We sell teaching kit to schools and technical colleges, and they keep asking for a quadcopter with an autopilot for outdoor flying courses. I want one in the catalogue at 360 mm from motor to motor across the diagonal, about 4,000 a year. It has to fly programmed routes, come home if the radio link drops, and run ArduCopter 3.2, because our lessons are written for it. Students must see from the ground which end is the front.

It should weigh under 900 g ready to fly, plus a 200 g camera, 25 mm thick, lying flat underneath at the front with a clear view ahead. I'd like ten minutes in the air per charge and full thrust of at least one and a half times the loaded weight. Customers already own the battery: three cells, 11.1 V, 2,200 mAh, 86 x 35 x 26 mm, 180 g, with a T socket. They must be able to swap it without tools. With the propellers off, the craft goes in a crate 350 mm square and 100 mm deep inside. It flies on dry days up to 35 °C. Beginners will drop it the last 10 cm onto grass, and a broken corner should be changed in class with hand tools and no soldering.

Aim for a build cost under 180 dollars. We're a small machining and moulding shop. I can pay for six new moulds at most, and there are only two people at the assembly bench, so keep fiddly work down.

The designer's answer:

**What the rotors must lift**

I plan for 800 g flying mass and 200 g of camera: 1.0 kg, or 9.8 N. The camera hangs 66 mm ahead of the centre and the rotors stand 127 mm ahead of it. Each front rotor therefore hovers at 9.81/4 + 1.96 × 66/(4 × 127) = 2.7 N. I size each rotor for 5 N at full throttle, which is 20 N in all.

**Choosing the layout**

| Choice | Taken | Rejected, and why |
|---|---|---|
| Rotor layout | X | Plus: one arm and propeller stand in front of the camera |
| Arms | Four fixed, separate arms from one mould | One-piece frame: one broken arm scraps it. Folding: the fixed frame is 290 mm square and already fits the crate |
| Propeller | 9 x 5 inch | 10 inch: neighbouring motors are 254.6 mm apart, so 0.6 mm is left between discs. 8 inch: an eighth more ideal hover power, so about 8.5 minutes with the camera against 9.6 |
| Drive | Direct | Geared: 16,000 gear pairs a year to fit, for torque the motor already gives |
| Battery | On top, across the craft | Underneath: feet 26 mm longer, with the same mast, make the craft 112 mm high. Lengthwise on top: radio and mast foot block its way out |

The 229 mm propellers leave 26 mm between discs. Two arms are yellow (front) and two white (rear), from the same mould, so marking the front costs no tool.

**Torque at the propeller**

Full thrust needs an estimated 0.09 N m at 7,100 rpm. An 830 rpm/V motor gives 60/(2π × 830) = 0.0115 N m/A, so it draws 7.8 A. The short peak of 0.118 N m takes 10.3 A. Four motors draw 31 A, or 350 W at 11.1 V; the 41 A peak stays under the 60 A fuse. A faster winding of 1,050 rpm/V would drive these propellers toward 9,000 rpm and 16 A each, and four of them past the fuse.

Two 3 x 8 x 4 mm ball bearings carry each rotor. Propeller thrust pulls the shaft up, and a clip and shim pass it to the lower bearing, which bears on a step in the base. A wave washer takes up the end play. Diagonal pairs turn the same way. Crossing two motor leads at the connectors reverses a rotor, so all four controllers are identical.

The spinner nut draws a slit collet into a cone, which grips the shaft and clamps the propeller at once. Clockwise rotors have left-hand threads, so drag tightens every nut.

**Arms that bend and feet that give**

The arm is a 4 mm truss panel between two rails. At the neck, 70 mm from the motor, each rail is about 2.9 mm wide and 7 mm deep. Full thrust gives 5 × 70/(2 × 2.9 × 7²/6) = 7.4 MPa, rails alone. Landings govern: 50 N on the pad means about 74 MPa in the rails alone, and an estimated 60 MPa with the panel helping. At the 60 N where a foot closes, both are a fifth higher. Moist glass-filled polyamide breaks near 110 MPa, but weld lines and repeated landings lower that: whether the rails must be deeper has to be worked out, then tested. The polyamide moulds the truss, legs and foot in one shot. Milled arms would take far more machine time at 16,000 a year.

Each foot is a hook springing from the pad's rim, with a 2.5 mm gap at its free tip. I estimate 35 N/mm at the sole; the tip moves further, and lands on the pad at 60 N. The fourth motor hole lies inside the hook, so three screws hold each motor.

The arm roots sit between two 1.5 mm aluminium plates, 18 mm apart. Six M2.5 screws per arm run into brass inserts.

**A bay that cools through its floor**

The distribution board hangs on 4 mm spacers under the upper plate, with a speed controller along each side. Foam cushions, squeezed from 6.5 to 5.7 mm, press the controllers onto a silicone sheet on the small plate. That plate is the heat sink. Nothing is wired to it, so eight screws open the bay.

**Keeping the compass and sensors quiet**

The compass and positioning module stand on a mast, their underside 43.5 mm above the arms' upper faces and away from the 31 A wiring. The screws at the mast's head are steel, so the compass has to be calibrated with them in place. The autopilot rides on 3 mm foam dampers on a deck above the battery. Pack and strap leave 2.8 mm under the deck.

**Pieces and how they are made**

| Pieces | Material | Process and what it asks |
|---|---|---|
| Arms | PA6-GF30 | Injection moulded; 1° draft, two slides for the foot's window |
| Propellers, two hands | PA6-GF30 | Injection moulded; blade edges 0.8 mm so that they fill |
| Two plates, deck | Aluminium 6061-T6 | Laser-cut flat from 1.5 mm sheet; no bends |
| Collets | Aluminium 7075-T6 | Turned, slit |
| Drivers, nuts, mast mounts | Aluminium 6061-T6 | Turned |
| Mast | Aluminium 6061-T6 | Sawn, flat milled |
| Heat spreaders | Aluminium 5052-H32 | Blanked |
| Autopilot case | ABS | Two injection mouldings |
| Boards | FR4 | Placed and reflowed |
| Pads and tapes | Silicone, foam | Die-cut |

Complete motors, radios, positioning module, connectors and fasteners are bought.

**Leads, assembly and repair**

Three leads run from each controller between the arm's two legs and along its underside to 3.5 mm bullet connectors, held by one cable tie. Signal leads pass up through a slot in the front tab. The battery and autopilot power leads are tied to the distribution board beside their joints.

Each arm is built aside, with its motor. The arms are screwed to the upper plate, the mast's foot, radio and strap go on, then the bay is filled and closed. Connectors, deck, autopilot and mast follow, then the battery, and the propellers last. The battery slides out sideways once its strap is open. Its T plug is the only disconnect; there is no switch. Hands thus work between powered propellers, so safe connection is missed: the battery lead must get an arming plug for the fuse's 60 A, put in last and pulled first, reached from above, clear of the discs and away from the compass. Its place, its holder and its leads have to be worked out. The pack's end lies between the discs, and the room over the autopilot is only some 60 mm from the compass, which would have to be tried there at 31 A.

To change a corner, take off the small plate, cut the tie, unplug three connectors and remove the arm's upper screws. At the front right the antenna is unscrewed first, as it lies over one screw. A bare spare arm takes the old motor: three screws free it, and its connectors are drawn one by one through the 5.2 mm slot in the pad.

**Check against the brief**

| Target | Verdict |
|---|---|
| 360 mm diagonal | Met: 2 × 180 mm |
| Crate 350 x 350 x 100 mm | Met: 290 x 290 x 86 mm, propellers off |
| Under 900 g | 800 g by estimate; to be weighed |
| 200 g camera, 25 mm thick, clear view | Standing height met: 32.5 mm from tab to soles leaves 7.5 mm. Missed in the 10 cm drop, which at 60 N a foot takes 2 × 0.98/(4 × 60) = 8 mm: the feet must be longer. View not shown: a lens 75 mm ahead and 12 mm under the tab sees the front blades from about 15° up, so the buyer has to name the lens. A camera more than about 18 mm long, front to back, must sit further forward than 66 mm to clear the signal leads, and the battery cannot shift back to balance it; the camera's length is to be asked too, and the leads' slot or the tab changed to suit |
| Thrust 1.5 times loaded weight | 20/9.8 = 2.0 by estimate; thrust to be tested |
| Ten minutes | About 13 empty, to be tested; missed with the camera, about 9.6. It needs some 30 g less mass, arming plug included, for 9.6/0.97^1.5 = 10.0; which parts can give it up has to be worked out. That only just makes ten, on a guessed efficiency: flight time, motor heat and the blades' clearance to the strapped T plug to be tested |
| Battery swap without tools | Met: strap and plug open by hand, and the 35 mm pack passes between standoffs 38.6 mm apart |
| Front visible | Marked by arm colour; yellow against white has to be tried under a bright sky, and the rear arms moulded darker if it fails |
| Routes, return home, ArduCopter 3.2 | Hardware provided; to be tested |
| 10 cm drop | To be tested. The feet store 4 × 60²/(2 × 35,000) = 0.2 J, a 2 cm drop; the other 0.8 J falls to arms and turf, and has to be worked out for one foot landing first |
| Corner changed without soldering | Met, with a spare arm that carries its motor or with a bare one that has its inserts set. Draft narrows the pad's slot to 5.2 - 2 × 0.07 = 5.06 mm, which passes the old motor's connectors in their 4.8 mm sleeves; the 3.6 mm that the leads alone need would stop even the bare 4.2 mm brass |
| Dry, 35 °C | Controller temperature to be tested; the motors and boards are not sealed against rain |
| Six moulds | Met: five |
| 4,000 a year, two at the bench | At risk, to be tested: two people at 1,700 hours a year have about 50 minutes a craft. Complete motors spare them 56 magnets a craft to glue; 24 inserts to set remain, and the rest has to be timed |
| 180 dollars | Not costed. Shared arm mould and flat plates serve it. The parts list, with complete motors, has to be priced before moulds are ordered |

The flight times come from ideal hover power, T^1.5/√(2ρA): 8.7 W a rotor empty and 12.1 W loaded. I assume 40% overall efficiency and use 80% of the battery's 24.4 Wh.

Ground clearance stays open: the bay's screw heads clear flat ground by 10.5 mm, so long grass will touch them. Longer feet can use the 14 mm that the crate leaves.

**Powered blades, short flights and short feet**

The model that follows has neither the arming plug nor the lighter build, nor the longer feet. Release waits for all three, and for the price.

design.py (build123d, millimetres) builds the pieces and their assembly, and ends with product, the parts list, where each made piece names the folder of its shop programs. Its other words: bodies: what moves as one, the first standing still; joins: how the copies of a body hold; joints: a tree, each at 0 in the pose drawn; cables: drawn only; order: each copy with the way it comes from, and how far; show: about six seconds of the product at work; yearly: how many are made in a year; spec: the ratings, loads, sizes and flows of such a product; drives: what moves each axis; tools: tool points with their payload; balances: it walks, flies, swims or balances. Part 1 of 2:

FILE: design.py
"""360 mm X quadcopter with autopilot.

Sizes are in the craft's coordinates: X toward the yellow arms, Z toward the propellers, Z = 0 on the arms' upper faces.
ON_BACK lays the whole craft on its spinners, feet up, as it lies on the bench to be wired and plugged in.
"""
import math

from build123d import *


LOW = (Align.CENTER, Align.CENTER, Align.MIN)
HIGH = (Align.CENTER, Align.CENTER, Align.MAX)
DRAFT = 1

# Layout. Rotors 1 to 4: front right, rear right, rear left, front left.
MOTOR_R = 180
ARM_ANGLES = (-45, -135, 135, 45)
TURNS = (1, -1, 1, -1)  # 1: anticlockwise from above
BLADE_ANGLES = (-55, -63, -3, -103)
BAY = 18  # between the plates
PLATE_T = 1.5
STACK_SQUARE = 45  # flight board pattern
STACK_GRID = (45, 52)  # of the standoffs: the battery slides between them, and the deck's screws lie beside the autopilot
M3_CLEAR, M25_CLEAR = 3.2, 2.7

# Arm, along X from the craft's centre
ROOT_Y, LEG_X = 8, 52
LEGS = ((LEG_X, -ROOT_Y), (LEG_X, ROOT_Y))
ROOT_SCREWS_X = (42, 62)
ROOT_HALF, TAPER_FROM = 11.7, 56
NECK_X, NECK_HALF, NECK_BLEND = 110, 10.3, 25
ROOT_DEPTH, NECK_DEPTH = 8, 7  # of the rails: about 60 MPa under 50 N on the pad
LEG_D, GUSSET_T, GUSSET_END = 6.8, 2.4, 60
INSERT_BORE, INSERT_L, INSERT_HOLE = 3.5, 4, 5.5  # M2.5 heat-set insert: the hole that its catalogue asks for (d + 1), its length, the hole's depth
INSERT_VENT = 1.8  # the outer holes run on through the rails
CHANNEL_X, CHANNEL_W, CHANNEL_R = (41, 65), 8, 2.5
CORING_L, CORING_W, CORING_DEPTH, LEG_CORE_D, LEG_CORE_DEPTH = 12, 3, 4.5, 2.4, 10.5
PANEL_X, PANEL_W, PANEL_T, PANEL_R, RAIL_FILLET = (67, 161), 14.8, 4, 2, 0.8
TRUSS_X, TRUSS_PITCH, TRUSS_BAYS = 76, 19, 5
TRUSS_APEX, TRUSS_SIDE, TRUSS_END, TRUSS_R = 1.7, 6.1, 7.9, 0.7
PAD_D, PAD_T, PAD_RAMP, CLIP_RELIEF = 35, 4, 4, 7
MOTOR_HOLES = ((-9.5, 0), (0, 8), (0, -8), (9.5, 0))  # 16/19 motor pattern; the last, inside the foot, takes no screw
PAD_SLOT_R, PAD_SLOT_W, PAD_SLOT_ARC = 11.5, 3.6, 28
LEAD_SLOT_W = 5.2  # the slot for the motor's leads passes their connectors too, in their sleeves
FOOT_DEPTH, FOOT_W, FOOT_FLARE, FLARE_DEPTH, FLARE_X = 32.5, 8.2, 11, 18, 193
FOOT_CORNERS = ((173.5, -PAD_T, 0), (174, -FOOT_DEPTH, 4.5), (182.5, -FOOT_DEPTH, 6.5), (194.6, -15, 15), (196.4, -PAD_T, 0))  # x, z, radius
# The foot is a hook that springs from the pad's rim, 35 N/mm; at 60 N and 1.2% strain its free tip lands on the pad.
FOOT_GAP = 2.5  # between tip and pad
FOOT_INSIDE = ((173, -PAD_T, 0), (173, -PAD_T - FOOT_GAP, 0), (175.8, -PAD_T - FOOT_GAP, 0.8), (176.2, -30.2, 2.3), (181.2, -30.2, 4.2), (191.2, -14, 12), (192.8, -PAD_T, 1))

# Small plate
SMALL_WAIST, SMALL_FLAT, SMALL_LOBE, SMALL_LOBE_HALF, SMALL_CORNER, WAIST_R = 38, 16.5, 56, 12.4, 3.5, 10
CENTRE_D, NOTCH_D, NOTCH_Y = 20, 10, 10
BONE_X, BONE_Y, BONE_END, SLOT_W, SLOT_X, SLOT_L = 25, 14, 6, 3, 16.5, 20
SQUARE_HOLE, EDGE_HOLE, EDGE_HOLE_AT = 3, 2.5, (34.4, 15)
WINDOW_AT, WINDOW_L, WINDOW_W, WINDOW_R = 41, 8.5, 12, 2

# Tabbed plate
BIG_WAIST, BIG_FLAT, BIG_LOBE, BIG_LOBE_HALF, BIG_CORNER = 40, 17, 66.5, 12.7, 1
TAB_END, TAB_W, TAB_CHAMFER, TAB_R = 75, 55, 8, 4
TAB_SLOTS, TAB_SLOT_W, TAB_HOLE_X = ((45, 25), (55.5, 35), (66, 25)), 4, 72  # slots: x, length
STRAP_SLOT_Y, STRAP_SLOT = 32, (24, 3)

# Motor 2210, 830 rpm/V, from the pad's face
MOTOR_D, FLANGE_T, SHOULDER_D, TUBE_D, TUBE_TOP, STEP_D = 28, 4, 12, 9.96, 19.5, 6.8
BASE_VENT_R, BASE_VENT_W, BASE_VENT_ARC, BASE_CHAMFER, LEAD_IN = 11, 4, 32, 0.5, 0.3
SHAFT_D, BEARING_D, BEARING_W, SEAT_D = 3, 8, 4, 7.99  # ball bearing 693ZZ, and its seat
INNER_RING_D, BALL_D, BALL_CIRCLE, RACE_PLAY = 4.6, 1.6, 5.5, 0.04
SHAFT_PLAY = 0.01  # off the shaft: it slides through both inner rings by hand, and the bell lifts off once the clip is out
STATOR_Z, STATOR_D, STATOR_BORE, STATOR_H, TEETH = 7.5, 22, 10, 10, 12
YOKE_D, TOOTH_W, SHOE_T, SLOT_MOUTH, END_TURN = 12.6, 1.6, 0.8, 1.2, 1.8
COIL = ((6.7, 3.4), (9.8, 4.9))  # radius, width; each coil as one solid
RING_BORE, RING_H = 26, 14
POLES, MAGNET_T, MAGNET_W, MAGNET_H, GLUE = 14, 1.5, 4.2, 11, 0.03
SHIM_D, SHIM_T, CLIP_D, CLIP_T, GROOVE_D, GROOVE_W = 6, 0.5, 6, 0.6, 2.3, 0.65  # DIN 988 shim, DIN 6799 clip
WAVE_BORE, WAVE_D, WAVE_H = 3.2, 4.8, 0.15  # wave washer under the cap, at its working height: three waves, 0.24 free, and it springs back from flat
WAVE_SEAT_D, WAVE_SEAT_H = 5, 0.35  # the cap's boss on the washer; it keeps the cap off the tube when the bell is pushed down
CAP_Z = TUBE_TOP + WAVE_H + WAVE_SEAT_H
SPIGOT_D, SPIGOT_BORE, SPIGOT_H, CAP_RIM, CAP_CROWN, HUB_D, HUB_TOP, CAP_BORE = 25.94, 24, 2, 1, 2.5, 10, 6.5, 2.97
COMB_H, COMB_GAP = 1.5, MAGNET_W + 0.1  # teeth on the spigot space the magnets
SPOKES, SPOKE_W, CAP_VENT, CAP_VENT_CORNER = 6, 2.6, (6.5, 11.5), 1.6
SET_SCREW_D, SET_SCREW_L, SET_SCREW_Z, FLAT_DEPTH, FLAT_L = 2.5, 3, 4.2, 0.3, 4
SHAFT_BOTTOM, SHAFT_TOP, LEAD_ANGLE = -2.5, 36.5, 225

# Collet adapter, with a 5 mm propeller seat
COLLET_Z, COLLET_L, STEM_D, STEM_PITCH, CONE_L, CONE_ANGLE, THREAD_L = 27, 18.5, 5, 0.8, 5, 10, 8
COLLET_BORE, COLLET_BORE_L, SLIT_W, SLIT_L = 3, 10.2, 0.5, 8
DRIVER_Z, DRIVER_H, DRIVER_D, DRIVER_NECK, DRIVER_RIM, DRIVER_CONE = 27.5, 4.5, 13, 10, 3, 3.5
SPINNER_D, SPINNER_H, SPINNER_SKIRT, SPINNER_TIP, SPINNER_TAP, SPINNER_DRILL, SPINNER_BORE = 13, 17, 5, 2.4, 8.5, 10.3, 4.2
TOMMY_D, TOMMY_Z, SPOT_D, SPOT_X = 2, 13.3, 3, 3.1  # the tommy hole has a spot face at each end, so that the nut stays in balance
CONE_D = STEM_D + 2 * CONE_L * math.tan(math.radians(CONE_ANGLE))

# Propeller 9 x 5 inch
PROP_D, PROP_PITCH, PROP_HUB_D, PROP_HUB_H, PROP_BORE = 229, 128, 13, 6.5, 5.1
CAMBER, TWIST_RUN = 0.04, 36
BLADE_LAND = 0.8  # the blades' edges, thick enough to fill
BLADE = (  # radius, leading edge, trailing edge, thickness
    (3.4, 4.5, -3.4, 3.2), (13.5, 7.4, -2.3, 3), (23.6, 10, -1.8, 2.7), (33.8, 11.6, -3.2, 2.4), (43.9, 13.1, -5.6, 2.1), (54, 14.1, -7.9, 1.9),
    (64.1, 14.6, -9.3, 1.8), (74.3, 14.6, -10.1, 1.7), (84.4, 13.8, -10.1, 1.5), (94.5, 12.4, -9.3, 1.4), (104.6, 9.9, -7.7, 1.3), (114.8, 6.3, -5.2, 1.2))
TIP_SWEEP = ((114.2, -6.8), (112.8, 2.3), (106.9, 11.3))  # three points of the tip's arc
PROP_Z = DRIVER_Z + DRIVER_H
SPINNER_Z = PROP_Z + PROP_HUB_H
TOP = SPINNER_Z + SPINNER_H

# Bay: distribution board, and a speed controller along each side
TAPE_T, PCB_T, SPACER_D, SPACER_L = 1, 1.6, 6, 4
PDB_TONGUE, PDB_TONGUE_W, PDB_WING, PDB_WING_W, PDB_R = 46, 39, 35, 32, 3.5
PDB_HALF = (STACK_GRID[0] / 2 + PDB_R, STACK_GRID[1] / 2 + PDB_R)
PDB_Z = -SPACER_L
PDB_FEEDS = ((14.5, 13), (19.5, 13))  # plus and minus pads of the controller on the +X side
PDB_BATTERY, BATTERY_TIE_Y = ((2, -31), (-16.3, -31)), -36.7  # plus and minus pads, and where their leads are tied down
PDB_PORT, PORT_TIE_X, PORT_PITCH = (-23, 1.5), -31, 2  # six pads of the autopilot's power lead, and its tie
SIGNAL_HOLE, FEED_HOLE, BATTERY_HOLE, TIE_SLOT, TIE_WEB = 0.8, 1.5, 2.6, (1.6, 3.6), 3.6
CHOKE_W, CHOKE_H, CHOKE_CORNER = 16.9, 7, 1.5  # of the 5.3 V converter, behind the small plate's centre hole
ESC_AT, ESC_L, ESC_W, ESC_T, ESC_ROOM, ESC_BACK_ROOM, SLEEVE_T, SLEEVE_L = 28, 34, 19, 1.2, 1.9, 1.2, 0.3, 36
ESC_PHASES, ESC_FEEDS, ESC_SIGNALS, ESC_PAD_X = (-6, 0, 6), (-3, 2), (7.8, 6), 15  # pads: across, and from the middle
SPREADER, SPREADER_T, FET_PAD, FET_PAD_X = (25, 16.6), 0.8, (7, 16), -9
CAPACITOR_PAD_X, CAPACITOR_PAD_T = 8, 0.3  # over the supply's capacitors and the regulator, which stand 1.7 high
ESC_Z = -BAY + TAPE_T + SLEEVE_T + SPREADER_T + ESC_ROOM  # the transistors' side, which faces the small plate
ESC_BACK_Z = ESC_Z + ESC_T + ESC_BACK_ROOM + SLEEVE_T
CUSHION, CUSHION_H, CUSHION_Y = 8, 6.5, 10  # foam blocks between distribution board and controllers, squeezed to 5.7
BAY_TAPE, BAY_TAPE_FLAT, BAY_TAPE_CORNER, BAY_TAPE_WINDOW = 74, 37, 24.5, (17.5, 19)

# Leads and their fittings
MOTOR_WIRE, PHASE_WIRE, FEED_WIRE, BATTERY_WIRE, SIGNAL_WIRE = 2, 2.6, 2.2, 3.6, 1.5  # 20, 18, 18, 14 and 26 AWG
PORT_WIRE, BALANCE_WIRE = 2.2, 2.6  # six wires of 28 AWG and four of 26, each bundle as one lead
LEAD_TIE, RADIO_TIE = (2.5, 1, (3.6, 4.7, 4)), (3.6, 1.1, (4.4, 6.2, 6))  # cable ties: width, thickness, head
BULLET_X, BULLET_L, BULLET_D, BULLET_BRASS = 119, 20, 4.8, 4.2  # 3.5 mm bullet connectors
BULLET_Z = -PANEL_T - BULLET_D / 2
TIE_X, TIE_W, TIE_T, TIE_HEAD_D, TIE_HEAD_H = (115.5, 115.5, 124, 115.5), 4.5, 1.2, 9, 3.5
PLUG_W, PLUG_T, PLUG_L, BOOT_L, BLADE_L, CONTACT, CONTACT_Y = 13.5, 8, 9, 11, 7, (4, 1.4), 3.3  # T plug
PLUG_AT, PLUG_ANGLE = (-8, -95, -9), -129
SOCKET_AT, BALANCE_AT, BALANCE_PLUG = (-32, -4, PLATE_T + PLUG_T / 2), (31, -8, PLATE_T), (12.3, 7.8, 4)  # the battery's T socket and JST XH plug
PITCH, SERVO_WAYS, SERVO_PLUG_L, PIN, PIN_L = 2.54, 5, 14, 0.64, 6  # 2.54 mm servo header
GH_PITCH, PORT_L, PORT_H, PORT_PLUG_L, PORT_PLUG_H, PORT_LATCH = 1.25, 4.2, 4.3, 5.7, 3, (2.4, 4, 1)  # JST GH
PORT_ENDS, PORT_PLUG_ENDS = 4.5, 2.5  # what socket and plug are wider than their row of contacts
POWER_WAYS, DATA_WAYS = 7, 6  # the power plug is one way wider, so that it goes into no other port
PORT_BACK = 0.6  # from the board's edge to the socket's mouth

# Battery and deck
BATTERY_L, BATTERY_W, BATTERY_H, BATTERY_R, BATTERY_Y = 86, 35, 26, 3, -3  # it lies across the craft, and slides out toward -Y
BATTERY_PAD, BATTERY_PAD_T = (58, BATTERY_W - 1), 2
BATTERY_Z = PLATE_T + BATTERY_PAD_T
STRAP_W, STRAP_T, STRAP_TAIL = 20, 1.2, 14  # 270 long: 230 round the pack, and 40 of lap, which ends on the pack's top short of the deck
PAD_L, PAD_W, PAD_H, RADIO_TAPE_L, FOAM_R = 25, 12, 2, 30, 1
STANDOFF_L, STANDOFF_AF, STANDOFF_THREAD = 32, 5.5, 8  # 2.8 is free over pack and strap
DECK_L, DECK_W, DECK_R, DECK_WINDOW = 53, 60, 4, (22, 34)  # the case's screws lie beyond its ends
DECK_Z = PLATE_T + STANDOFF_L
DAMPER, DAMPER_T, DAMPER_GRID = 12, 3, (38, 24)

# Autopilot, from the underside of its case
CASE_Z = DECK_Z + PLATE_T + DAMPER_T
CASE_L, CASE_W, CASE_R, WALL, BOARD_Z, LID_H = 70, 45, 4, 1.5, 4, 10
BOARD_L, BOARD_W, BOARD_R, CASE_SCREWS, BOSS_D, BOSS_FILLET, CASE_CLEAR, CASE_PILOT = 66, 41, 2, (59, 34), 4.6, 0.5, 2.4, 1.8
SPLIT_Z = BOARD_Z + PCB_T
HEADER_AT, USB_X, USB_NOTCH, BASE_NOTCH = (26, -6.5), -14, (11.6, 5.8), 3.2  # the notches pass a USB Micro-B plug's body, 10.6 x 8.5
SCALLOP_W, SCALLOP_L = 14, 7  # through the lid over each port, for the finger that presses the latch
PORTS = ((-BOARD_L / 2, 7, 180), (-18, -BOARD_W / 2, -90), (BOARD_L / 2, 7, 0))  # power, positioning, telemetry: x, y, facing
LID_VENTS, LID_VENT, LID_VENT_PITCH = 5, (14, 2), 5
BARO_AT, BARO_FOAM, BARO_FOAM_H = (12, 12), 8, LID_H - WALL

# Radios and positioning
SATELLITE_X, SATELLITE_L, SATELLITE_W, SATELLITE_H, LEDGE_W, LEDGE_H = -61.7, 26, 25, 6, 2.2, 4
SATELLITE_NOTCH, SATELLITE_PLUG, SATELLITE_PLUG_Y = (7.5, 8.5), (6.5, 6.5, 3.5), 3.7
AERIAL_SPAN, AERIAL_D, AERIAL_X, AERIAL_Z, AERIAL_SWEEP, FERRULE_D, FERRULE_L = 72, 1, -7.7, 2.5, 6, 2.3, 2.5
RECEIVER_X, RECEIVER_L, RECEIVER_W, RECEIVER_H, RECEIVER_AERIAL_X = 67.5, 15, 36, 10, 5.5
RADIO_X, RADIO_T, RADIO_L, RADIO_H, SMA_D, SMA_L = 50.3, 7, 38, 18, 6.35, 6  # SMA jack
ANTENNA_L, ANTENNA_ROOT, ANTENNA_TIP, ANTENNA_Z = 96, 8.6, 7.4, 7
RADIO_TIE_Y = -6  # behind the signal leads
MAST_X, MAST_D, MAST_L, MAST_BORE, MAST_FLAT = -63, 4, 38, 4.1, 0.4
MOUNT_D, MOUNT_T, MOUNT_BOSS, MOUNT_H, MOUNT_R, MOUNT_SET_Z = 24, 2, 9, 9, 1, 6
MOUNT_HOLES = ((2.25, -8.5), (2.25, 8.5))  # between the tab's slots; off the middle, so that the compass fits one way only
GPS_D, GPS_H, GPS_THREAD = 38, 10, 5.5
GPS_Z = PLATE_T + MAST_L + 2 * MOUNT_T


def turned(x, y, angle):
    a = math.radians(angle)
    return x * math.cos(a) - y * math.sin(a), x * math.sin(a) + y * math.cos(a)


def rounded(corners, plane=Plane.XY):
    """A face through corners (u, v, radius)."""
    with BuildSketch() as sketch:
        with BuildLine():
            Polyline(*[c[:2] for c in corners], close=True)
        make_face()
        for u, v, radius in corners:
            if radius:
                fillet(sketch.vertices().sort_by_distance((u, v, 0))[0], radius)
    return plane * sketch.sketch


def arc_slots(radius, arc, width, angles=(45, 135, 225, 315)):
    """Curved slots round the origin."""
    with BuildSketch() as sketch:
        for angle in angles:
            with BuildLine(mode=Mode.PRIVATE):
                middle = CenterArc((0, 0), radius, angle - arc / 2, arc)
            SlotArc(middle, width)
    return sketch.sketch


def spun(corners):
    """The solid of an outline (radius, z) about Z."""
    with BuildPart() as part:
        revolve(rounded([(*c, 0)[:3] for c in corners], Plane.XZ), axis=Axis.Z)
    return part.part


# Frame

def arm_outline():
    with BuildSketch() as sketch:
        side = [(ROOT_SCREWS_X[0] - ROOT_HALF + ROOT_Y, ROOT_HALF, ROOT_HALF - ROOT_Y), (TAPER_FROM, ROOT_HALF, 0), (NECK_X, NECK_HALF, 0), (MOTOR_R, NECK_HALF, 0)]
        add(rounded([(x, -y, r) for x, y, r in side] + side[::-1]))
        with Locations((MOTOR_R, 0)):
            Circle(PAD_D / 2)
        fillet(sketch.vertices().filter_by_position(Axis.X, MOTOR_R - PAD_D / 2, MOTOR_R), NECK_BLEND)
    return sketch.sketch


def truss_openings():
    """Each bay is a cross of webs with a triangle in each of its four angles."""
    with BuildSketch() as sketch:
        for bay in range(TRUSS_BAYS):
            for angle, base in ((0, TRUSS_END), (90, TRUSS_SIDE), (180, TRUSS_END), (270, TRUSS_SIDE)):
                half = base - TRUSS_APEX
                with Locations(Location((TRUSS_X + bay * TRUSS_PITCH, 0), angle)):
                    add(rounded([(TRUSS_APEX, 0, TRUSS_R), (base, -half, TRUSS_R), (base, half, TRUSS_R)]))
    return sketch.sketch


def foot_window_half(side, reach):
    """The room inside the hook and under its tip, from the middle out to one side, opening with draft."""
    with BuildPart() as part:
        extrude(rounded(FOOT_INSIDE, Plane.XZ), reach, dir=(0, side, 0), taper=-DRAFT)
        split(bisect_by=Plane.XY.offset(-PAD_T), keep=Keep.BOTTOM)
    return part.part


def foot_blank():
    sole = FOOT_W / 2 - (FOOT_DEPTH - PAD_T) * math.tan(math.radians(DRAFT))
    waist = FOOT_W / 2 - (FLARE_DEPTH - PAD_T) * math.tan(math.radians(DRAFT))
    with BuildPart() as part:
        for x, half, depth, low in ((FOOT_CORNERS[0][0], FOOT_W / 2, FOOT_DEPTH, sole), (FLARE_X, FOOT_FLARE / 2, FLARE_DEPTH, waist)):
            with BuildSketch(Plane.YZ.offset(x)):
                Polygon((-half, -PAD_T), (-low, -depth), (low, -depth), (half, -PAD_T), align=None)
            extrude(amount=PAD_D)
        extrude(rounded(FOOT_CORNERS, Plane.XZ), FOOT_FLARE, both=True, mode=Mode.INTERSECT)
    return part.part


def root_coring():
    # The hollows that open on the root's upper face, over the legs and for the inserts
    with BuildPart() as hollows:
        with BuildSketch():
            with Locations(*LEGS):
                SlotOverall(CORING_L, CORING_W)
        extrude(amount=-CORING_DEPTH, taper=DRAFT)
        with BuildSketch(Plane.XY.offset(-CORING_DEPTH)):
            with Locations(*LEGS):
                Circle(LEG_CORE_D / 2)
        extrude(amount=CORING_DEPTH - LEG_CORE_DEPTH, taper=DRAFT)
        with Locations(*[(x, y, 0) for x in ROOT_SCREWS_X for _, y in LEGS]):
            Cylinder(INSERT_BORE / 2, INSERT_HOLE, align=HIGH)
        with Locations(*[(ROOT_SCREWS_X[1], y, 0) for _, y in LEGS]):
            Cylinder(INSERT_VENT / 2, ROOT_DEPTH, align=HIGH)
    return hollows.part


def pad_openings():
    with BuildPart() as openings:
        with BuildSketch():
            with Locations((MOTOR_R, 0)):
                add(arc_slots(PAD_SLOT_R, PAD_SLOT_ARC, PAD_SLOT_W, (45, 135, 315)))
                add(arc_slots(PAD_SLOT_R, PAD_SLOT_ARC, LEAD_SLOT_W, (LEAD_ANGLE,)))
                Circle(CLIP_RELIEF / 2)
                with Locations(*MOTOR_HOLES):
                    Circle(M3_CLEAR / 2 + 0.1)
        extrude(amount=PAD_T, dir=(0, 0, -1), taper=DRAFT)
    return openings.part


def make_arm():
    with BuildPart() as arm:
        extrude(arm_outline(), ROOT_DEPTH, dir=(0, 0, -1), taper=DRAFT)
        with BuildSketch(Plane.XZ):  # the rails get shallower toward the pad
            Polygon((PANEL_X[0], -ROOT_DEPTH), (PANEL_X[0], -BAY), (MOTOR_R + PAD_D, -BAY), (MOTOR_R + PAD_D, -PAD_T), (PANEL_X[1] + PAD_RAMP / 2, -PAD_T),
                    (PANEL_X[1] - PAD_RAMP / 2, -NECK_DEPTH), (NECK_X, -NECK_DEPTH), align=None)
        extrude(amount=PAD_D, both=True, mode=Mode.SUBTRACT)
        for (start, end), width, radius in ((PANEL_X, PANEL_W, PANEL_R), (CHANNEL_X, CHANNEL_W, CHANNEL_R)):
            with BuildPart(mode=Mode.SUBTRACT) as channel:
                with BuildSketch(Plane.XY.offset(-PANEL_T)):
                    with Locations(((start + end) / 2, 0)):
                        RectangleRounded(end - start, width, radius)
                extrude(amount=-ROOT_DEPTH, taper=-DRAFT)
                fillet(channel.faces().sort_by(Axis.Z)[-1].edges(), RAIL_FILLET)
        extrude(truss_openings(), PANEL_T, dir=(0, 0, -1), taper=-DRAFT, mode=Mode.SUBTRACT)

        # Two legs reach down to the small plate; the motor leads pass between them.
        with BuildSketch(Plane.XY.offset(-ROOT_DEPTH)):
            with Locations(*LEGS):
                Circle(LEG_D / 2)
        extrude(amount=ROOT_DEPTH - BAY, taper=DRAFT)
        with BuildPart() as gussets:
            with BuildSketch(Plane.XY.offset(-ROOT_DEPTH)):
                with Locations(*LEGS):
                    Rectangle(2 * (GUSSET_END - LEG_X), GUSSET_T)
            extrude(amount=ROOT_DEPTH - BAY, taper=DRAFT)
            with BuildSketch(Plane.XZ):
                Polygon((2 * LEG_X - GUSSET_END + 1, -ROOT_DEPTH), (LEG_X - 2, -BAY + 1), (LEG_X + 2, -BAY + 1), (GUSSET_END - 1, -ROOT_DEPTH), align=None)
            extrude(amount=ROOT_HALF, both=True, mode=Mode.INTERSECT)
        add(root_coring(), mode=Mode.SUBTRACT)
        with Locations(*[(x, y, -BAY) for x, y in LEGS]):
            Cylinder(INSERT_BORE / 2, INSERT_HOLE, align=LOW, mode=Mode.SUBTRACT)

        add(foot_blank())
        for side in (-1, 1):
            add(foot_window_half(side, FOOT_FLARE), mode=Mode.SUBTRACT)
        add(pad_openings(), mode=Mode.SUBTRACT)
    return arm.part


def plate_outline(waist, flat, lobe, lobe_half, corner):
    """A square with hollow sides and a lobe over each arm."""
    quarter = [(waist, -flat, WAIST_R), (waist, flat, WAIST_R), (*turned(lobe, -lobe_half, 45), corner), (*turned(lobe, lobe_half, 45), corner)]
    return rounded([(*turned(x, y, 90 * k), r) for k in range(4) for x, y, r in quarter])


def root_holes(*radii):
    return [turned(x, side * ROOT_Y, angle) for angle in ARM_ANGLES for x in radii for side in (-1, 1)]


def make_small_plate():
    with BuildPart() as plate:
        with BuildSketch():
            add(plate_outline(SMALL_WAIST, SMALL_FLAT, SMALL_LOBE, SMALL_LOBE_HALF, SMALL_CORNER))
            Circle(CENTRE_D / 2, mode=Mode.SUBTRACT)
            SlotCenterToCenter(2 * NOTCH_Y, NOTCH_D, rotation=90, mode=Mode.SUBTRACT)
            with GridLocations(2 * BONE_X, 2 * BONE_Y, 2, 2):
                Circle(BONE_END / 2, mode=Mode.SUBTRACT)
            with GridLocations(2 * BONE_X, 0, 2, 1):
                Rectangle(SLOT_W, 2 * BONE_Y, mode=Mode.SUBTRACT)
            with GridLocations(2 * SLOT_X, 0, 2, 1):
                SlotOverall(SLOT_L, SLOT_W, rotation=90, mode=Mode.SUBTRACT)
            with PolarLocations(STACK_SQUARE / math.sqrt(2), 8):  # the flight board square, upright and on its corner
                Circle(SQUARE_HOLE / 2, mode=Mode.SUBTRACT)
            with PolarLocations(EDGE_HOLE_AT[0], 4), GridLocations(0, 2 * EDGE_HOLE_AT[1], 1, 2):
                Circle(EDGE_HOLE / 2, mode=Mode.SUBTRACT)
            with PolarLocations(WINDOW_AT, 4, 45):
                RectangleRounded(WINDOW_L, WINDOW_W, WINDOW_R, mode=Mode.SUBTRACT)
            with Locations(*root_holes(LEG_X)):
                Circle(M25_CLEAR / 2, mode=Mode.SUBTRACT)
        extrude(amount=PLATE_T)
    return plate.part


def make_tabbed_plate():
    tab = [(TAB_END - TAB_CHAMFER, -TAB_W / 2, TAB_R), (TAB_END, TAB_CHAMFER - TAB_W / 2, TAB_R), (TAB_END, TAB_W / 2 - TAB_CHAMFER, TAB_R), (TAB_END - TAB_CHAMFER, TAB_W / 2, TAB_R)]
    with BuildPart() as plate:
        with BuildSketch() as sketch:
            add(plate_outline(BIG_WAIST, BIG_FLAT, BIG_LOBE, BIG_LOBE_HALF, BIG_CORNER))
            add(rounded(tab + [(-x, -y, r) for x, y, r in tab]))
            fillet([v for v in sketch.vertices() if abs(abs(v.Y) - TAB_W / 2) < 0.01 and abs(v.X) < TAB_SLOTS[1][0]], BIG_CORNER)
            for x, length in TAB_SLOTS:
                with GridLocations(2 * x, 0, 2, 1):
                    SlotOverall(length, TAB_SLOT_W, rotation=90, mode=Mode.SUBTRACT)
            with GridLocations(2 * TAB_HOLE_X, 0, 2, 1):
                Circle(EDGE_HOLE / 2, mode=Mode.SUBTRACT)
            Circle(CENTRE_D / 2, mode=Mode.SUBTRACT)
            with GridLocations(0, 2 * STRAP_SLOT_Y, 1, 2):  # for the battery strap
                SlotOverall(*STRAP_SLOT, mode=Mode.SUBTRACT)
            with Locations(*[(MAST_X + x, y) for x, y in MOUNT_HOLES]):
                Circle(M25_CLEAR / 2, mode=Mode.SUBTRACT)
            with GridLocations(*STACK_GRID, 2, 2):
                Circle(M3_CLEAR / 2, mode=Mode.SUBTRACT)
            with Locations(*root_holes(*ROOT_SCREWS_X)):
                Circle(M25_CLEAR / 2, mode=Mode.SUBTRACT)
        extrude(amount=PLATE_T)
    return plate.part


def make_deck():
    with BuildPart() as deck:
        with BuildSketch():
            RectangleRounded(DECK_L, DECK_W, DECK_R)
            RectangleRounded(*DECK_WINDOW, DECK_R, mode=Mode.SUBTRACT)
            with GridLocations(*STACK_GRID, 2, 2):
                Circle(M3_CLEAR / 2, mode=Mode.SUBTRACT)
        extrude(amount=PLATE_T)
    return deck.part


# Motor

def make_motor_base():
    seat, step, c = SEAT_D / 2, STEP_D / 2, LEAD_IN
    with BuildPart() as base:
        add(spun([(seat + c, 0), (MOTOR_D / 2 - c, 0), (MOTOR_D / 2, c), (MOTOR_D / 2, FLANGE_T - BASE_CHAMFER), (MOTOR_D / 2 - BASE_CHAMFER, FLANGE_T),
                  (SHOULDER_D / 2, FLANGE_T), (SHOULDER_D / 2, STATOR_Z), (TUBE_D / 2, STATOR_Z), (TUBE_D / 2, TUBE_TOP - c), (TUBE_D / 2 - c, TUBE_TOP),
                  (seat + c, TUBE_TOP), (seat, TUBE_TOP - c), (seat, TUBE_TOP - BEARING_W), (step, TUBE_TOP - BEARING_W), (step, BEARING_W), (seat, BEARING_W), (seat, c)]))
        extrude(arc_slots(BASE_VENT_R, BASE_VENT_ARC, BASE_VENT_W), FLANGE_T, dir=(0, 0, 1), mode=Mode.SUBTRACT)
        with Locations(*MOTOR_HOLES):  # M3
            Cylinder(1.5, FLANGE_T, align=LOW, mode=Mode.SUBTRACT)
    return base.part


def make_stator_core():
    with BuildPart() as core:
        with BuildSketch():
            Circle(STATOR_D / 2)
            Circle(STATOR_D / 2 - SHOE_T, mode=Mode.SUBTRACT)
            with PolarLocations(STATOR_D / 2, TEETH, 180 / TEETH):
                Rectangle(3 * SHOE_T, SLOT_MOUTH, mode=Mode.SUBTRACT)
            with PolarLocations(0, TEETH):
                Rectangle(STATOR_D / 2 - SHOE_T / 2, TOOTH_W, align=(Align.MIN, Align.CENTER))
            Circle(YOKE_D / 2)
            Circle(STATOR_BORE / 2, mode=Mode.SUBTRACT)
        extrude(amount=STATOR_H)
        chamfer([e for e in core.edges().filter_by(GeomType.CIRCLE) if abs(e.radius - STATOR_BORE / 2) < 0.01], LEAD_IN)
    return core.part


def make_stator_winding():
    with BuildPart() as coil:
        for radius, width in COIL:
            with BuildSketch(Plane.YZ.offset(radius)):
                with Locations((0, STATOR_H / 2)):
                    RectangleRounded(width, STATOR_H + 2 * END_TURN, COIL[0][1] / 2 - 0.2)
        loft()
        Box(STATOR_D, TOOTH_W, STATOR_H, align=LOW, mode=Mode.SUBTRACT)
    with BuildPart() as winding:
        with PolarLocations(0, TEETH):
            add(coil.part)
        with BuildSketch(Plane.XY.offset(-0.3)):  # the crossovers from coil to coil
            Circle(COIL[0][0] + 0.6)
            Circle(COIL[0][0] - 0.3, mode=Mode.SUBTRACT)
        extrude(amount=-0.8)
    return winding.part


def make_lead_sleeve():
    """Heat-shrink round the three leads, where they pass the base's vent."""
    with BuildPart() as sleeve:
        with BuildSketch():
            add(arc_slots(BASE_VENT_R, BASE_VENT_ARC, BASE_VENT_W - 2 * GLUE, (LEAD_ANGLE,)))
            add(arc_slots(BASE_VENT_R, BASE_VENT_ARC, BASE_VENT_W - 2 * SLEEVE_T, (LEAD_ANGLE,)), mode=Mode.SUBTRACT)
        extrude(amount=FLANGE_T + 0.5)
    return sleeve.part


def make_magnet_ring():
    inner, outer, c = RING_BORE / 2, MOTOR_D / 2, LEAD_IN
    return spun([(inner, 0), (outer - c, 0), (outer, c), (outer, RING_H), (inner + c, RING_H), (inner, RING_H - c)])


def make_magnet():
    with BuildPart() as magnet:
        with BuildSketch():
            Circle(RING_BORE / 2 - GLUE)
            Circle(RING_BORE / 2 - MAGNET_T, mode=Mode.SUBTRACT)
            Rectangle(RING_BORE, MAGNET_W, align=(Align.MIN, Align.CENTER), mode=Mode.INTERSECT)
        extrude(amount=MAGNET_H)
    return magnet.part


def cap_vents():
    with BuildSketch() as sketch:
        Circle(CAP_VENT[1])
        Circle(CAP_VENT[0], mode=Mode.SUBTRACT)
        with PolarLocations(0, SPOKES):
            Rectangle(MOTOR_D, SPOKE_W, align=(Align.MIN, Align.CENTER), mode=Mode.SUBTRACT)
        fillet(sketch.vertices(), CAP_VENT_CORNER)
    return sketch.sketch


def make_bell_cap():
    c, end = LEAD_IN, -SPIGOT_H - COMB_H
    with BuildPart() as cap:
        add(spun([(CAP_BORE / 2, -WAVE_SEAT_H), (WAVE_SEAT_D / 2, -WAVE_SEAT_H), (WAVE_SEAT_D / 2, 0),
                  (SPIGOT_BORE / 2, 0), (SPIGOT_BORE / 2, end), (SPIGOT_D / 2 - c, end), (SPIGOT_D / 2, c + end), (SPIGOT_D / 2, 0),
                  (MOTOR_D / 2, 0), (MOTOR_D / 2, CAP_RIM), (HUB_D / 2, CAP_CROWN), (HUB_D / 2, HUB_TOP - c), (HUB_D / 2 - c, HUB_TOP), (CAP_BORE / 2 + c, HUB_TOP), (CAP_BORE / 2, HUB_TOP - c)]))
        extrude(cap_vents(), CAP_CROWN, dir=(0, 0, 1), mode=Mode.SUBTRACT)
        with Locations((0, 0, -SPIGOT_H)), PolarLocations(SPIGOT_BORE / 2, POLES):  # a seat for each magnet
            Box(MAGNET_W, COMB_GAP, COMB_H, align=HIGH, mode=Mode.SUBTRACT)
        with Locations(Location((0, 0, SET_SCREW_Z), (0, 90, 0))):  # M2.5
            Cylinder(SET_SCREW_D / 2, HUB_D, align=LOW, mode=Mode.SUBTRACT)
    return cap.part


def make_motor_shaft():
    r, c = (SHAFT_D - SHAFT_PLAY) / 2, LEAD_IN
    with BuildPart() as shaft:
        add(spun([(0, SHAFT_BOTTOM), (r - c, SHAFT_BOTTOM), (r, SHAFT_BOTTOM + c), (r, -SHIM_T - GROOVE_W), (GROOVE_D / 2, -SHIM_T - GROOVE_W), (GROOVE_D / 2, -SHIM_T),
                  (r, -SHIM_T), (r, SHAFT_TOP - c), (r - c, SHAFT_TOP), (0, SHAFT_TOP)]))
        with Locations((SHAFT_D / 2, 0, CAP_Z + SET_SCREW_Z)):  # flat for the set screw
            Box(2 * FLAT_DEPTH, SHAFT_D, FLAT_L, mode=Mode.SUBTRACT)
    return shaft.part


def make_bearing_outer():
    # Ring, balls and shields as one solid
    r, land, shield, inner = BEARING_D / 2, 3.4, 0.2, 2.35
    with BuildPart() as ring:
        add(spun([(inner, shield), (land, shield), (land, 0), (r - shield, 0), (r, shield), (r, BEARING_W - shield), (r - shield, BEARING_W), (land, BEARING_W),
                  (land, BEARING_W - shield), (inner, BEARING_W - shield)]))
        with Locations((0, 0, BEARING_W / 2)):
            Torus(BALL_CIRCLE / 2, BALL_D / 2)
    return ring.part


def make_bearing_inner():
    """The balls hold it by its raceway, and the wave washer's preload makes it turn with the shaft."""
    with BuildPart() as ring:
        add(make_ring(SHAFT_D, INNER_RING_D, BEARING_W))
        with Locations((0, 0, BEARING_W / 2)):
            Torus(BALL_CIRCLE / 2, BALL_D / 2 + RACE_PLAY, mode=Mode.SUBTRACT)
    return ring.part


def make_ring(bore, outside, length):
    with BuildPart() as ring:
        Cylinder(outside / 2, length, align=LOW)
        Hole(bore / 2)
    return ring.part


def make_e_clip():
    with BuildPart() as clip:
        with BuildSketch():
            Circle(CLIP_D / 2)
            Circle(GROOVE_D / 2, mode=Mode.SUBTRACT)
            Polygon((0, -0.97), (GROOVE_D / 2, -0.97), (CLIP_D / 2, -1.6), (CLIP_D / 2, 1.6), (GROOVE_D / 2, 0.97), (0, 0.97), align=None, mode=Mode.SUBTRACT)
        extrude(amount=CLIP_T)
    return clip.part


# Propeller and its adapter

def make_collet():
    r, c = STEM_D / 2, 0.5
    with BuildPart() as collet:
        add(spun([(0, COLLET_BORE_L), (COLLET_BORE / 2, COLLET_BORE_L), (COLLET_BORE / 2, LEAD_IN), (COLLET_BORE / 2 + LEAD_IN, 0), (CONE_D / 2, 0), (r, CONE_L), (r, COLLET_L - c), (r - c, COLLET_L), (0, COLLET_L)]))
        Box(SLIT_W, 2 * CONE_D, SLIT_L, align=LOW, mode=Mode.SUBTRACT)
    return collet.part


def driver_bore(z):
    """Radius of the driver's cone, z above its lower face."""
    return CONE_D / 2 - (DRIVER_Z - COLLET_Z + z) * math.tan(math.radians(CONE_ANGLE))


def make_prop_driver():
    throat = driver_bore(DRIVER_CONE)
    return spun([(driver_bore(0), 0), (DRIVER_NECK / 2, 0), (DRIVER_D / 2, DRIVER_H - DRIVER_RIM), (DRIVER_D / 2, DRIVER_H), (throat, DRIVER_H), (throat, DRIVER_CONE)])


def spinner_arc():
    """Radius of the ogive, which leaves the skirt along its tangent."""
    rise, fall = SPINNER_H - SPINNER_SKIRT, (SPINNER_D - SPINNER_TIP) / 2
    return (rise ** 2 + fall ** 2) / (2 * fall)


def make_spinner_nut():
    with BuildPart() as nut:
        with BuildSketch(Plane.XZ):
            with BuildLine():
                Polyline((SPINNER_TIP / 2, SPINNER_H), (0, SPINNER_H), (0, 0), (SPINNER_D / 2, 0), (SPINNER_D / 2, SPINNER_SKIRT))
                RadiusArc((SPINNER_D / 2, SPINNER_SKIRT), (SPINNER_TIP / 2, SPINNER_H), -spinner_arc())
            make_face()
        revolve(axis=Axis.Z)
        Cylinder(STEM_D / 2, SPINNER_TAP, align=LOW, mode=Mode.SUBTRACT)  # M5
        Cylinder(SPINNER_BORE / 2, SPINNER_DRILL, align=LOW, mode=Mode.SUBTRACT)
        with Locations((0, 0, TOMMY_Z)):
            Cylinder(TOMMY_D / 2, SPINNER_D, rotation=(0, 90, 0), mode=Mode.SUBTRACT)
            with PolarLocations(SPOT_X, 2):
                Cylinder(SPOT_D / 2, SPINNER_D / 2, rotation=(0, 90, 0), align=LOW, mode=Mode.SUBTRACT)
    return nut.part


def camber_point(row, share):
    """(y, z) on the blade's middle line, a share of the chord behind the leading edge."""
    radius, lead, trail, _ = row
    twist = min((radius - BLADE[0][0]) / TWIST_RUN, PROP_PITCH / (2 * math.pi * radius))
    bow = CAMBER * (lead - trail) * min((radius - BLADE[0][0]) / TWIST_RUN, 1)
    return lead - share * (lead - trail), PROP_HUB_H / 2 + (0.5 - share) * (lead - trail) * twist + 4 * bow * share * (1 - share)


def make_propeller():
    """Turns anticlockwise from above."""
    shares = [k / 8 for k in range(9)]
    with BuildPart() as blade:
        for row in BLADE:
            half = [(BLADE_LAND + (row[3] - BLADE_LAND) * math.sin(math.pi * s ** 0.7)) / 2 for s in shares]
            back, face = ([(y, z + side * h) for (y, z), h in zip((camber_point(row, s) for s in shares), half)] for side in (1, -1))
            with BuildSketch(Plane.YZ.offset(row[0])):
                with BuildLine():
                    Spline(*back)
                    Line(back[-1], face[-1])
                    Spline(*face[::-1])
                    Line(face[0], back[0])
                make_face()
        loft()
        with BuildSketch():  # the tip sweeps back from the leading edge
            with BuildLine():
                ThreePointArc(*TIP_SWEEP)
                Polyline(TIP_SWEEP[-1], (PROP_D, TIP_SWEEP[-1][1]), (PROP_D, TIP_SWEEP[0][1]), TIP_SWEEP[0])
            make_face()
        extrude(amount=2 * PROP_HUB_H, both=True, mode=Mode.SUBTRACT)
    lean = PROP_HUB_H / 2 * math.tan(math.radians(DRAFT))
    with BuildPart() as propeller:
        add(spun([(0, 0), (PROP_HUB_D / 2 - lean, 0), (PROP_HUB_D / 2, PROP_HUB_H / 2), (PROP_HUB_D / 2 - lean, PROP_HUB_H), (0, PROP_HUB_H)]).rotate(Axis.Z, 90))
        with PolarLocations(0, 2):
            add(blade.part)
        Hole(PROP_BORE / 2)
    return propeller.part


def make_pusher_propeller():
    """Turns clockwise from above."""
    with BuildPart() as propeller:
        mirror(make_propeller(), about=Plane.XZ)
    return propeller.part


# Boards, bare

def pdb_pads(pads, angle=0):
    """Where pads lie on the board, which is mounted face down."""
    return [(x, -y) for x, y in (turned(*pad, angle) for pad in pads)]


def port_pads():
    return [(PDB_PORT[0] + column * PORT_PITCH / 2, PDB_PORT[1] + row * PORT_PITCH) for row in (-1, 0, 1) for column in (-1, 1)]


def tie_places():
    """On the distribution board: the two battery leads, then the autopilot's power lead. A tie's head lies toward its +X."""
    return [Location((x, -BATTERY_TIE_Y)) for x, _ in PDB_BATTERY] + [Location((PORT_TIE_X, -PDB_PORT[1]), 90)]


def make_distribution_board():
    """Its parts face the small plate. Three wings and the tongue carry the controllers; the tongue takes the battery lead too."""
    (x, y), wing, tongue = PDB_HALF, PDB_WING_W / 2, PDB_TONGUE_W / 2
    side = [(wing, -PDB_WING, 2), (wing, -y, 1), (x, -y, PDB_R), (x, -wing, 1), (PDB_WING, -wing, 2), (PDB_WING, wing, 2), (x, wing, 1), (x, y, PDB_R), (tongue, y, 1), (tongue, PDB_TONGUE, 2)]
    with BuildPart() as board:
        with BuildSketch():
            add(rounded(side + [(-u, v, r) for u, v, r in side[::-1]]))
            with Locations(*tie_places()), GridLocations(TIE_WEB + TIE_SLOT[0], 0, 2, 1):
                RectangleRounded(*TIE_SLOT, 0.6, mode=Mode.SUBTRACT)
            with Locations((-tongue, -BATTERY_TIE_Y)):  # the outermost slot is a notch in the edge
                Rectangle(*TIE_SLOT, mode=Mode.SUBTRACT)
        extrude(amount=PCB_T)
        with GridLocations(*STACK_GRID, 2, 2):
            Hole(M3_CLEAR / 2)
        for pads, d in ((pdb_pads(PDB_BATTERY), BATTERY_HOLE), ([pad for k in range(4) for pad in pdb_pads(PDB_FEEDS, 90 * k)], FEED_HOLE), (pdb_pads(port_pads()), SIGNAL_HOLE)):
            with Locations(*pads):
                Hole(d / 2)
    return board.part


def make_controller_board():
    with BuildPart() as board:
        with BuildSketch():
            RectangleRounded(ESC_L, ESC_W, 1)
        extrude(amount=ESC_T)
        for x, places, d in ((-ESC_PAD_X, ESC_PHASES, FEED_HOLE), (ESC_PAD_X, ESC_FEEDS, FEED_HOLE), (ESC_PAD_X, ESC_SIGNALS, SIGNAL_HOLE)):
            with Locations(*[(x, y) for y in places]):
                Hole(d / 2)
    return board.part


def make_autopilot_board():
    with BuildPart() as board:
        with BuildSketch():
            RectangleRounded(BOARD_L, BOARD_W, BOARD_R)
            with GridLocations(*CASE_SCREWS, 2, 2):
                Circle(CASE_CLEAR / 2, mode=Mode.SUBTRACT)
        extrude(amount=PCB_T)
    return board.part


def make_heat_spreader():
    with BuildPart() as spreader:
        with BuildSketch():
            RectangleRounded(*SPREADER, FOAM_R)
        extrude(amount=SPREADER_T)
    return spreader.part


def make_controller_sleeve():
    """Heat-shrink tube, drawn tight over the board's edges, the heat spreader and the leads' joints."""
    def section(grow):
        y, back, front = ESC_W / 2 - 0.1 + grow, -ESC_BACK_ROOM - grow, ESC_T + ESC_ROOM + SPREADER_T + grow
        return rounded([(u * y, z, 1 + grow) for u, z in ((-1, back), (1, back), (1, front), (-1, front))], Plane.YZ)
    with BuildPart() as sleeve:
        extrude(section(SLEEVE_T), SLEEVE_L / 2, both=True)
        extrude(section(0), SLEEVE_L / 2, both=True, mode=Mode.SUBTRACT)
    return sleeve.part


# Autopilot case; both halves have their open face on z = 0

def case_block(height, inset=0):
    """The outside of a half or, with an inset, its room; a negative height points down."""
    with BuildPart() as block:
        with BuildSketch():
            RectangleRounded(CASE_L - 2 * inset, CASE_W - 2 * inset, CASE_R - inset)
        extrude(amount=height, taper=DRAFT)
        fillet(block.faces().sort_by(Axis.Z)[-1 if height > 0 else 0].edges(), 0.5 + WALL - inset)
    return block.part


def boss_roots(half, z):
    return half.edges().filter_by_position(Axis.Z, z - 0.01, z + 0.01).filter_by(lambda edge: edge.is_closed)


def case_notches(openings):
    """Cuts through the wall from the open face: x, y, facing, depth inward, width, height (negative in the base)."""
    with BuildPart() as notches:
        for x, y, facing, depth, width, height in openings:
            with BuildSketch(Plane(Location((x, y, 0), (0, 0, facing)))):
                Rectangle(2 * depth, width)
            extrude(amount=height, taper=3)
    return notches.part


def port_openings(depth, height):
    gap = (CASE_L - BOARD_L) / 2
    return [(x + u, y + v, facing, depth, SCALLOP_W, height) for x, y, facing in PORTS for u, v in [turned(gap, 0, facing)]]


def base_notches():
    """Room for the plugs of the USB socket and the three ports."""
    return case_notches([(USB_X, CASE_W / 2, 90, 2 * WALL, USB_NOTCH[0], -BASE_NOTCH), *port_openings(2 * WALL, -BASE_NOTCH)])


def make_case_base():
    with BuildPart() as base:
        add(case_block(-SPLIT_Z))
        add(case_block(WALL - SPLIT_Z, WALL), mode=Mode.SUBTRACT)
        with Locations((0, 0, -PCB_T)), GridLocations(*CASE_SCREWS, 2, 2):
            Cone(BOSS_D / 2 + 0.05, BOSS_D / 2, BOARD_Z - WALL, align=HIGH)
            fillet(boss_roots(base, WALL - SPLIT_Z), BOSS_FILLET)
            Cone(CASE_CLEAR / 2, CASE_CLEAR / 2 + 0.05, BOARD_Z, align=HIGH, mode=Mode.SUBTRACT)
        add(base_notches(), mode=Mode.SUBTRACT)
    return base.part


def lid_notches():
    """Openings for the servo header, the USB socket and the three ports."""
    return case_notches([(CASE_L / 2, HEADER_AT[1], 0, 2 * WALL, SERVO_WAYS * PITCH + 1.8, 3 * PITCH + 0.5), (USB_X, CASE_W / 2, 90, 2 * WALL, *USB_NOTCH), *port_openings(SCALLOP_L, LID_H)])


def lid_vents():
    with BuildSketch(Plane.XY.offset(LID_H)) as sketch:
        with Locations((-LID_VENTS * LID_VENT_PITCH / 2, 0)), GridLocations(LID_VENT_PITCH, 0, LID_VENTS, 1):
            SlotOverall(*LID_VENT, rotation=90)
    return sketch.sketch


def make_case_lid():
    with BuildPart() as lid:
        add(case_block(LID_H))
        add(case_block(LID_H - WALL, WALL), mode=Mode.SUBTRACT)
        with GridLocations(*CASE_SCREWS, 2, 2):
            Cone(BOSS_D / 2, BOSS_D / 2 + 0.15, LID_H - WALL, align=LOW)
            fillet(boss_roots(lid, LID_H - WALL), BOSS_FILLET)
            Cone(CASE_PILOT / 2 + 0.05, CASE_PILOT / 2 - 0.05, LID_H - WALL, align=LOW, mode=Mode.SUBTRACT)
        add(lid_notches(), mode=Mode.SUBTRACT)
        extrude(lid_vents(), WALL, dir=(0, 0, -1), mode=Mode.SUBTRACT)
    return lid.part

# Mast

def make_mast_mount():
    """Foot and head are alike: two screws through the flange, and a set screw on the mast's flat."""
    c = LEAD_IN
    with BuildPart() as mount:
        add(spun([(0, 0), (MOUNT_D / 2, 0), (MOUNT_D / 2, MOUNT_T), (MOUNT_BOSS / 2, MOUNT_T, MOUNT_R), (MOUNT_BOSS / 2, MOUNT_H - c), (MOUNT_BOSS / 2 - c, MOUNT_H),
                  (MAST_BORE / 2 + c, MOUNT_H), (MAST_BORE / 2, MOUNT_H - c), (MAST_BORE / 2, MOUNT_T), (0, MOUNT_T)]))
        with Locations(*MOUNT_HOLES):
            Hole(M25_CLEAR / 2)
        with Locations(Location((0, 0, MOUNT_SET_Z), (0, -90, 0))):  # M2.5
            Cylinder(SET_SCREW_D / 2, MOUNT_BOSS, align=LOW, mode=Mode.SUBTRACT)
    return mount.part


def make_mast():
    """Its flat faces aft and sets the compass's heading. In a crash it bends before the tab does."""
    with BuildPart() as mast:
        Cylinder(MAST_D / 2, MAST_L, align=LOW)
        with Locations((-MAST_D / 2, 0, 0)):
            Box(2 * MAST_FLAT, MAST_D, MAST_L, align=LOW, mode=Mode.SUBTRACT)
    return mast.part


# Die-cut foam and silicone

def foam_pad(length, width, thickness):
    with BuildPart() as pad:
        with BuildSketch():
            RectangleRounded(length, width, FOAM_R)
        extrude(amount=thickness)
    return pad.part


def make_tape_pad():
    """Thick enough to lift the satellite receiver over the heads of the mast's screws."""
    return foam_pad(PAD_L, PAD_W, PAD_H)


def make_battery_pad():
    """Keeps the pack from sliding, and its pouch off the metal."""
    return foam_pad(*BATTERY_PAD, BATTERY_PAD_T)


def make_radio_tape():
    return foam_pad(RADIO_T, RADIO_TAPE_L, TAPE_T)


def make_damper():
    return foam_pad(DAMPER, DAMPER, DAMPER_T)


def make_barometer_foam():
    return foam_pad(BARO_FOAM, BARO_FOAM, BARO_FOAM_H)


def make_cushion():
    """Two carry each controller on the distribution board, and press it onto the bay tape."""
    return foam_pad(CUSHION, CUSHION, CUSHION_H)


def make_transistor_pad():
    """Heat-conducting silicone between the six transistors and the heat spreader."""
    return foam_pad(*FET_PAD, TAPE_T)


def make_capacitor_pad():
    """The same silicone, thinner and off the same die: it carries the heat spreader's other end, and keeps it off the capacitors' live ends."""
    return foam_pad(*FET_PAD, CAPACITOR_PAD_T)


def bay_tape_corners():
    quarter = ((BAY_TAPE / 2, -BAY_TAPE_FLAT / 2), (BAY_TAPE / 2, BAY_TAPE_FLAT / 2), (BAY_TAPE_CORNER, BAY_TAPE_CORNER))
    return [(*turned(x, y, 90 * k), FOAM_R) for k in range(4) for x, y in quarter]


def make_bay_tape():
    """Heat-conducting silicone, adhesive toward the small plate only: it insulates the controllers and leads their heat into the plate."""
    with BuildPart() as tape:
        with BuildSketch():
            add(rounded(bay_tape_corners()))
            RectangleRounded(*BAY_TAPE_WINDOW, FOAM_R, mode=Mode.SUBTRACT)
        extrude(amount=TAPE_T)
    return tape.part


# Bought units

def make_choke():
    with BuildPart() as choke:
        Box(CHOKE_W, CHOKE_W, CHOKE_H, align=LOW)
        fillet(choke.edges().filter_by(Axis.Z), CHOKE_CORNER)
        chamfer(choke.faces().sort_by(Axis.Z)[-1].edges(), 0.4)
    return choke.part


def make_battery():
    with BuildPart() as battery:
        Box(BATTERY_L, BATTERY_W, BATTERY_H, align=LOW)
        fillet(battery.edges(), BATTERY_R)
    return battery.part


def make_balance_plug():
    """Four ways, for the charger."""
    with BuildPart() as plug:
        Box(*BALANCE_PLUG, align=LOW)
        with Locations((0, BALANCE_PLUG[1] / 2, BALANCE_PLUG[2] / 2)), GridLocations(2.5, 0, 4, 1):
            Box(1.2, BALANCE_PLUG[1], 1.2, mode=Mode.SUBTRACT)
    return plug.part


def make_battery_strap():
    """Lengthwise round the pack, so that it shuts both ends of the tunnel, and through two slots under the plate. It closes on the pack's -Y end."""
    near, far, top, slot = BATTERY_Y - BATTERY_L / 2, BATTERY_Y + BATTERY_L / 2, BATTERY_Z + BATTERY_H, STRAP_SLOT_Y - STRAP_SLOT[1] / 2

    def loop(g):
        r, low = BATTERY_R + g, BATTERY_Z - g
        return rounded([(-slot - g, -g, g), (slot + g, -g, g), (slot + g, low, 0), (far + g, low, r), (far + g, top + g, r), (near - g, top + g, r), (near - g, low, r), (-slot - g, low, 0)], Plane.YZ)
    y, z, low = near - 2 * STRAP_T, top + 2 * STRAP_T, BATTERY_Z + BATTERY_R
    with BuildPart() as strap:
        extrude(loop(STRAP_T), STRAP_W / 2, both=True)
        extrude(rounded([(y, low, 0), (near + STRAP_TAIL, low, 0), (near + STRAP_TAIL, z, 0), (y, z, BATTERY_R + 2 * STRAP_T)], Plane.YZ), STRAP_W / 2, both=True)  # the lap
        extrude(loop(0), STRAP_W / 2, both=True, mode=Mode.SUBTRACT)
    return strap.part


def t_contacts(start, length):
    """One blade flat, one upright, so that the plug goes in one way only."""
    with BuildPart() as blades:
        for side, size in ((-1, CONTACT), (1, CONTACT[::-1])):
            with Locations((start + length / 2, side * CONTACT_Y, 0)):
                Box(length, *size)
    return blades.part


def t_body():
    """Body along +X, and behind it the sleeve over the solder joints."""
    with BuildPart() as body:
        for x, width, height in ((-BOOT_L, 8.5, 5), (-BOOT_L / 3, PLUG_W - 1, PLUG_T - 1), (0, PLUG_W, PLUG_T), (PLUG_L, PLUG_W, PLUG_T)):
            with BuildSketch(Plane.YZ.offset(x)):
                RectangleRounded(width, height, 2)
        loft(ruled=True)
    return body.part


def make_t_plug():
    with BuildPart() as plug:
        add(t_body())
        add(t_contacts(PLUG_L, BLADE_L))
    return plug.part


def make_t_socket():
    with BuildPart() as socket:
        add(t_body())
        add(t_contacts(PLUG_L - BLADE_L, BLADE_L), mode=Mode.SUBTRACT)
    return socket.part


def make_bullet_pair():
    """Plug and socket, mated, with a solder cup at each end."""
    end, r = BULLET_L / 2 - 1, BULLET_BRASS / 2
    return spun([(0, 3 - end), (1.4, 3 - end), (1.4, -end), (r, -end), (r, 3.5), (1.75, 3.5), (1.75, 4), (r, 4), (r, end), (1.4, end), (1.4, end - 3), (0, end - 3)])


def make_cable_tie():
    """Drawn tight round the arm and three connectors, with its round head under them."""
    low, flat = BULLET_Z - BULLET_D / 2, BULLET_D + 0.6
    with BuildPart() as tie:
        with BuildSketch(Plane.YZ) as inside:
            Polygon((-NECK_HALF, 0), (-NECK_HALF + 0.1, -NECK_DEPTH), (-flat, low), (flat, low), (NECK_HALF - 0.1, -NECK_DEPTH), (NECK_HALF, 0), align=None)
            loop = inside.sketch_local
            offset(amount=TIE_T)
            add(loop, mode=Mode.SUBTRACT)
        extrude(amount=TIE_W / 2, both=True)
        with Locations((0, 0, low - TIE_T / 2)):
            Cylinder(TIE_HEAD_D / 2, TIE_HEAD_H, align=HIGH)
        fillet(tie.faces().sort_by(Axis.Z)[0].edges(), TIE_T)
        with Locations((0, 0, low - TIE_T / 2 - TIE_HEAD_H)):  # the ratchet's slot
            Box(TIE_W, 2 * TIE_T, 2 * TIE_T, mode=Mode.SUBTRACT)
    return tie.part


def drawn_tie(inside, head_at, width, thickness, head):
    """A cable tie drawn tight on an outline (x, z, radius), its tail cut flush."""
    with BuildPart() as tie:
        with BuildSketch(Plane.XZ):
            add(rounded(inside))
            offset(amount=thickness)
        extrude(amount=width / 2, both=True)
        with Locations(head_at):
            Box(*head, align=(Align.MIN, Align.CENTER, Align.MIN))
            with Locations((head[0] / 2, 0, 0)):  # the ratchet's slot
                Box(thickness, width, head[2], align=LOW, mode=Mode.SUBTRACT)
        extrude(rounded(inside, Plane.XZ), head[1], both=True, mode=Mode.SUBTRACT)
    return tie.part


def make_lead_tie(wire):
    """Through two slots of the distribution board, and over a lead."""
    x, top, r = TIE_WEB / 2, PCB_T + wire, wire / 2 - 0.1
    return drawn_tie([(-x, 0, 0), (x, 0, 0), (x, top, r), (-x, top, r)], (x, 0, PCB_T), *LEAD_TIE)


def make_radio_tie():
    """Round the radio, and through the slot at each side of it."""
    x, low = RADIO_T / 2, -TAPE_T - PLATE_T
    return drawn_tie([(-x, low, 0), (x, low, 0), (x, RADIO_H, 1), (-x, RADIO_H, 1)], (-x - RADIO_TIE[2][0], 0, RADIO_H / 2), *RADIO_TIE)


def make_servo_header():
    """Three rows of angled pins, pointing along +X."""
    with BuildPart() as header:
        Box(PITCH, SERVO_WAYS * PITCH, 3 * PITCH, align=(Align.MAX, Align.CENTER, Align.MIN))
        for row in range(3):
            back = (row + 1.5) * PITCH
            with Locations((-back, 0, 0)), GridLocations(0, PITCH, 1, SERVO_WAYS):
                Box(PIN, PIN, (row + 0.5) * PITCH + PIN / 2, align=LOW)
                with Locations((0, 0, (row + 0.5) * PITCH)):
                    Box(back + PIN_L, PIN, PIN, align=(Align.MIN, Align.CENTER, Align.CENTER))
    return header.part


def make_servo_plug():
    with BuildPart() as plug:
        Box(SERVO_PLUG_L, PITCH - 0.1, 3 * PITCH, align=(Align.MIN, Align.CENTER, Align.MIN))
        chamfer(plug.edges().filter_by(Axis.X).group_by(Axis.Y)[0], 0.4)  # keyed side
        with Locations(*[(0, 0, (row + 0.5) * PITCH) for row in range(3)]):
            Box(2 * PIN_L + 1, PIN - 0.06, PIN - 0.06, mode=Mode.SUBTRACT)  # the contacts grip the pins
    return plug.part
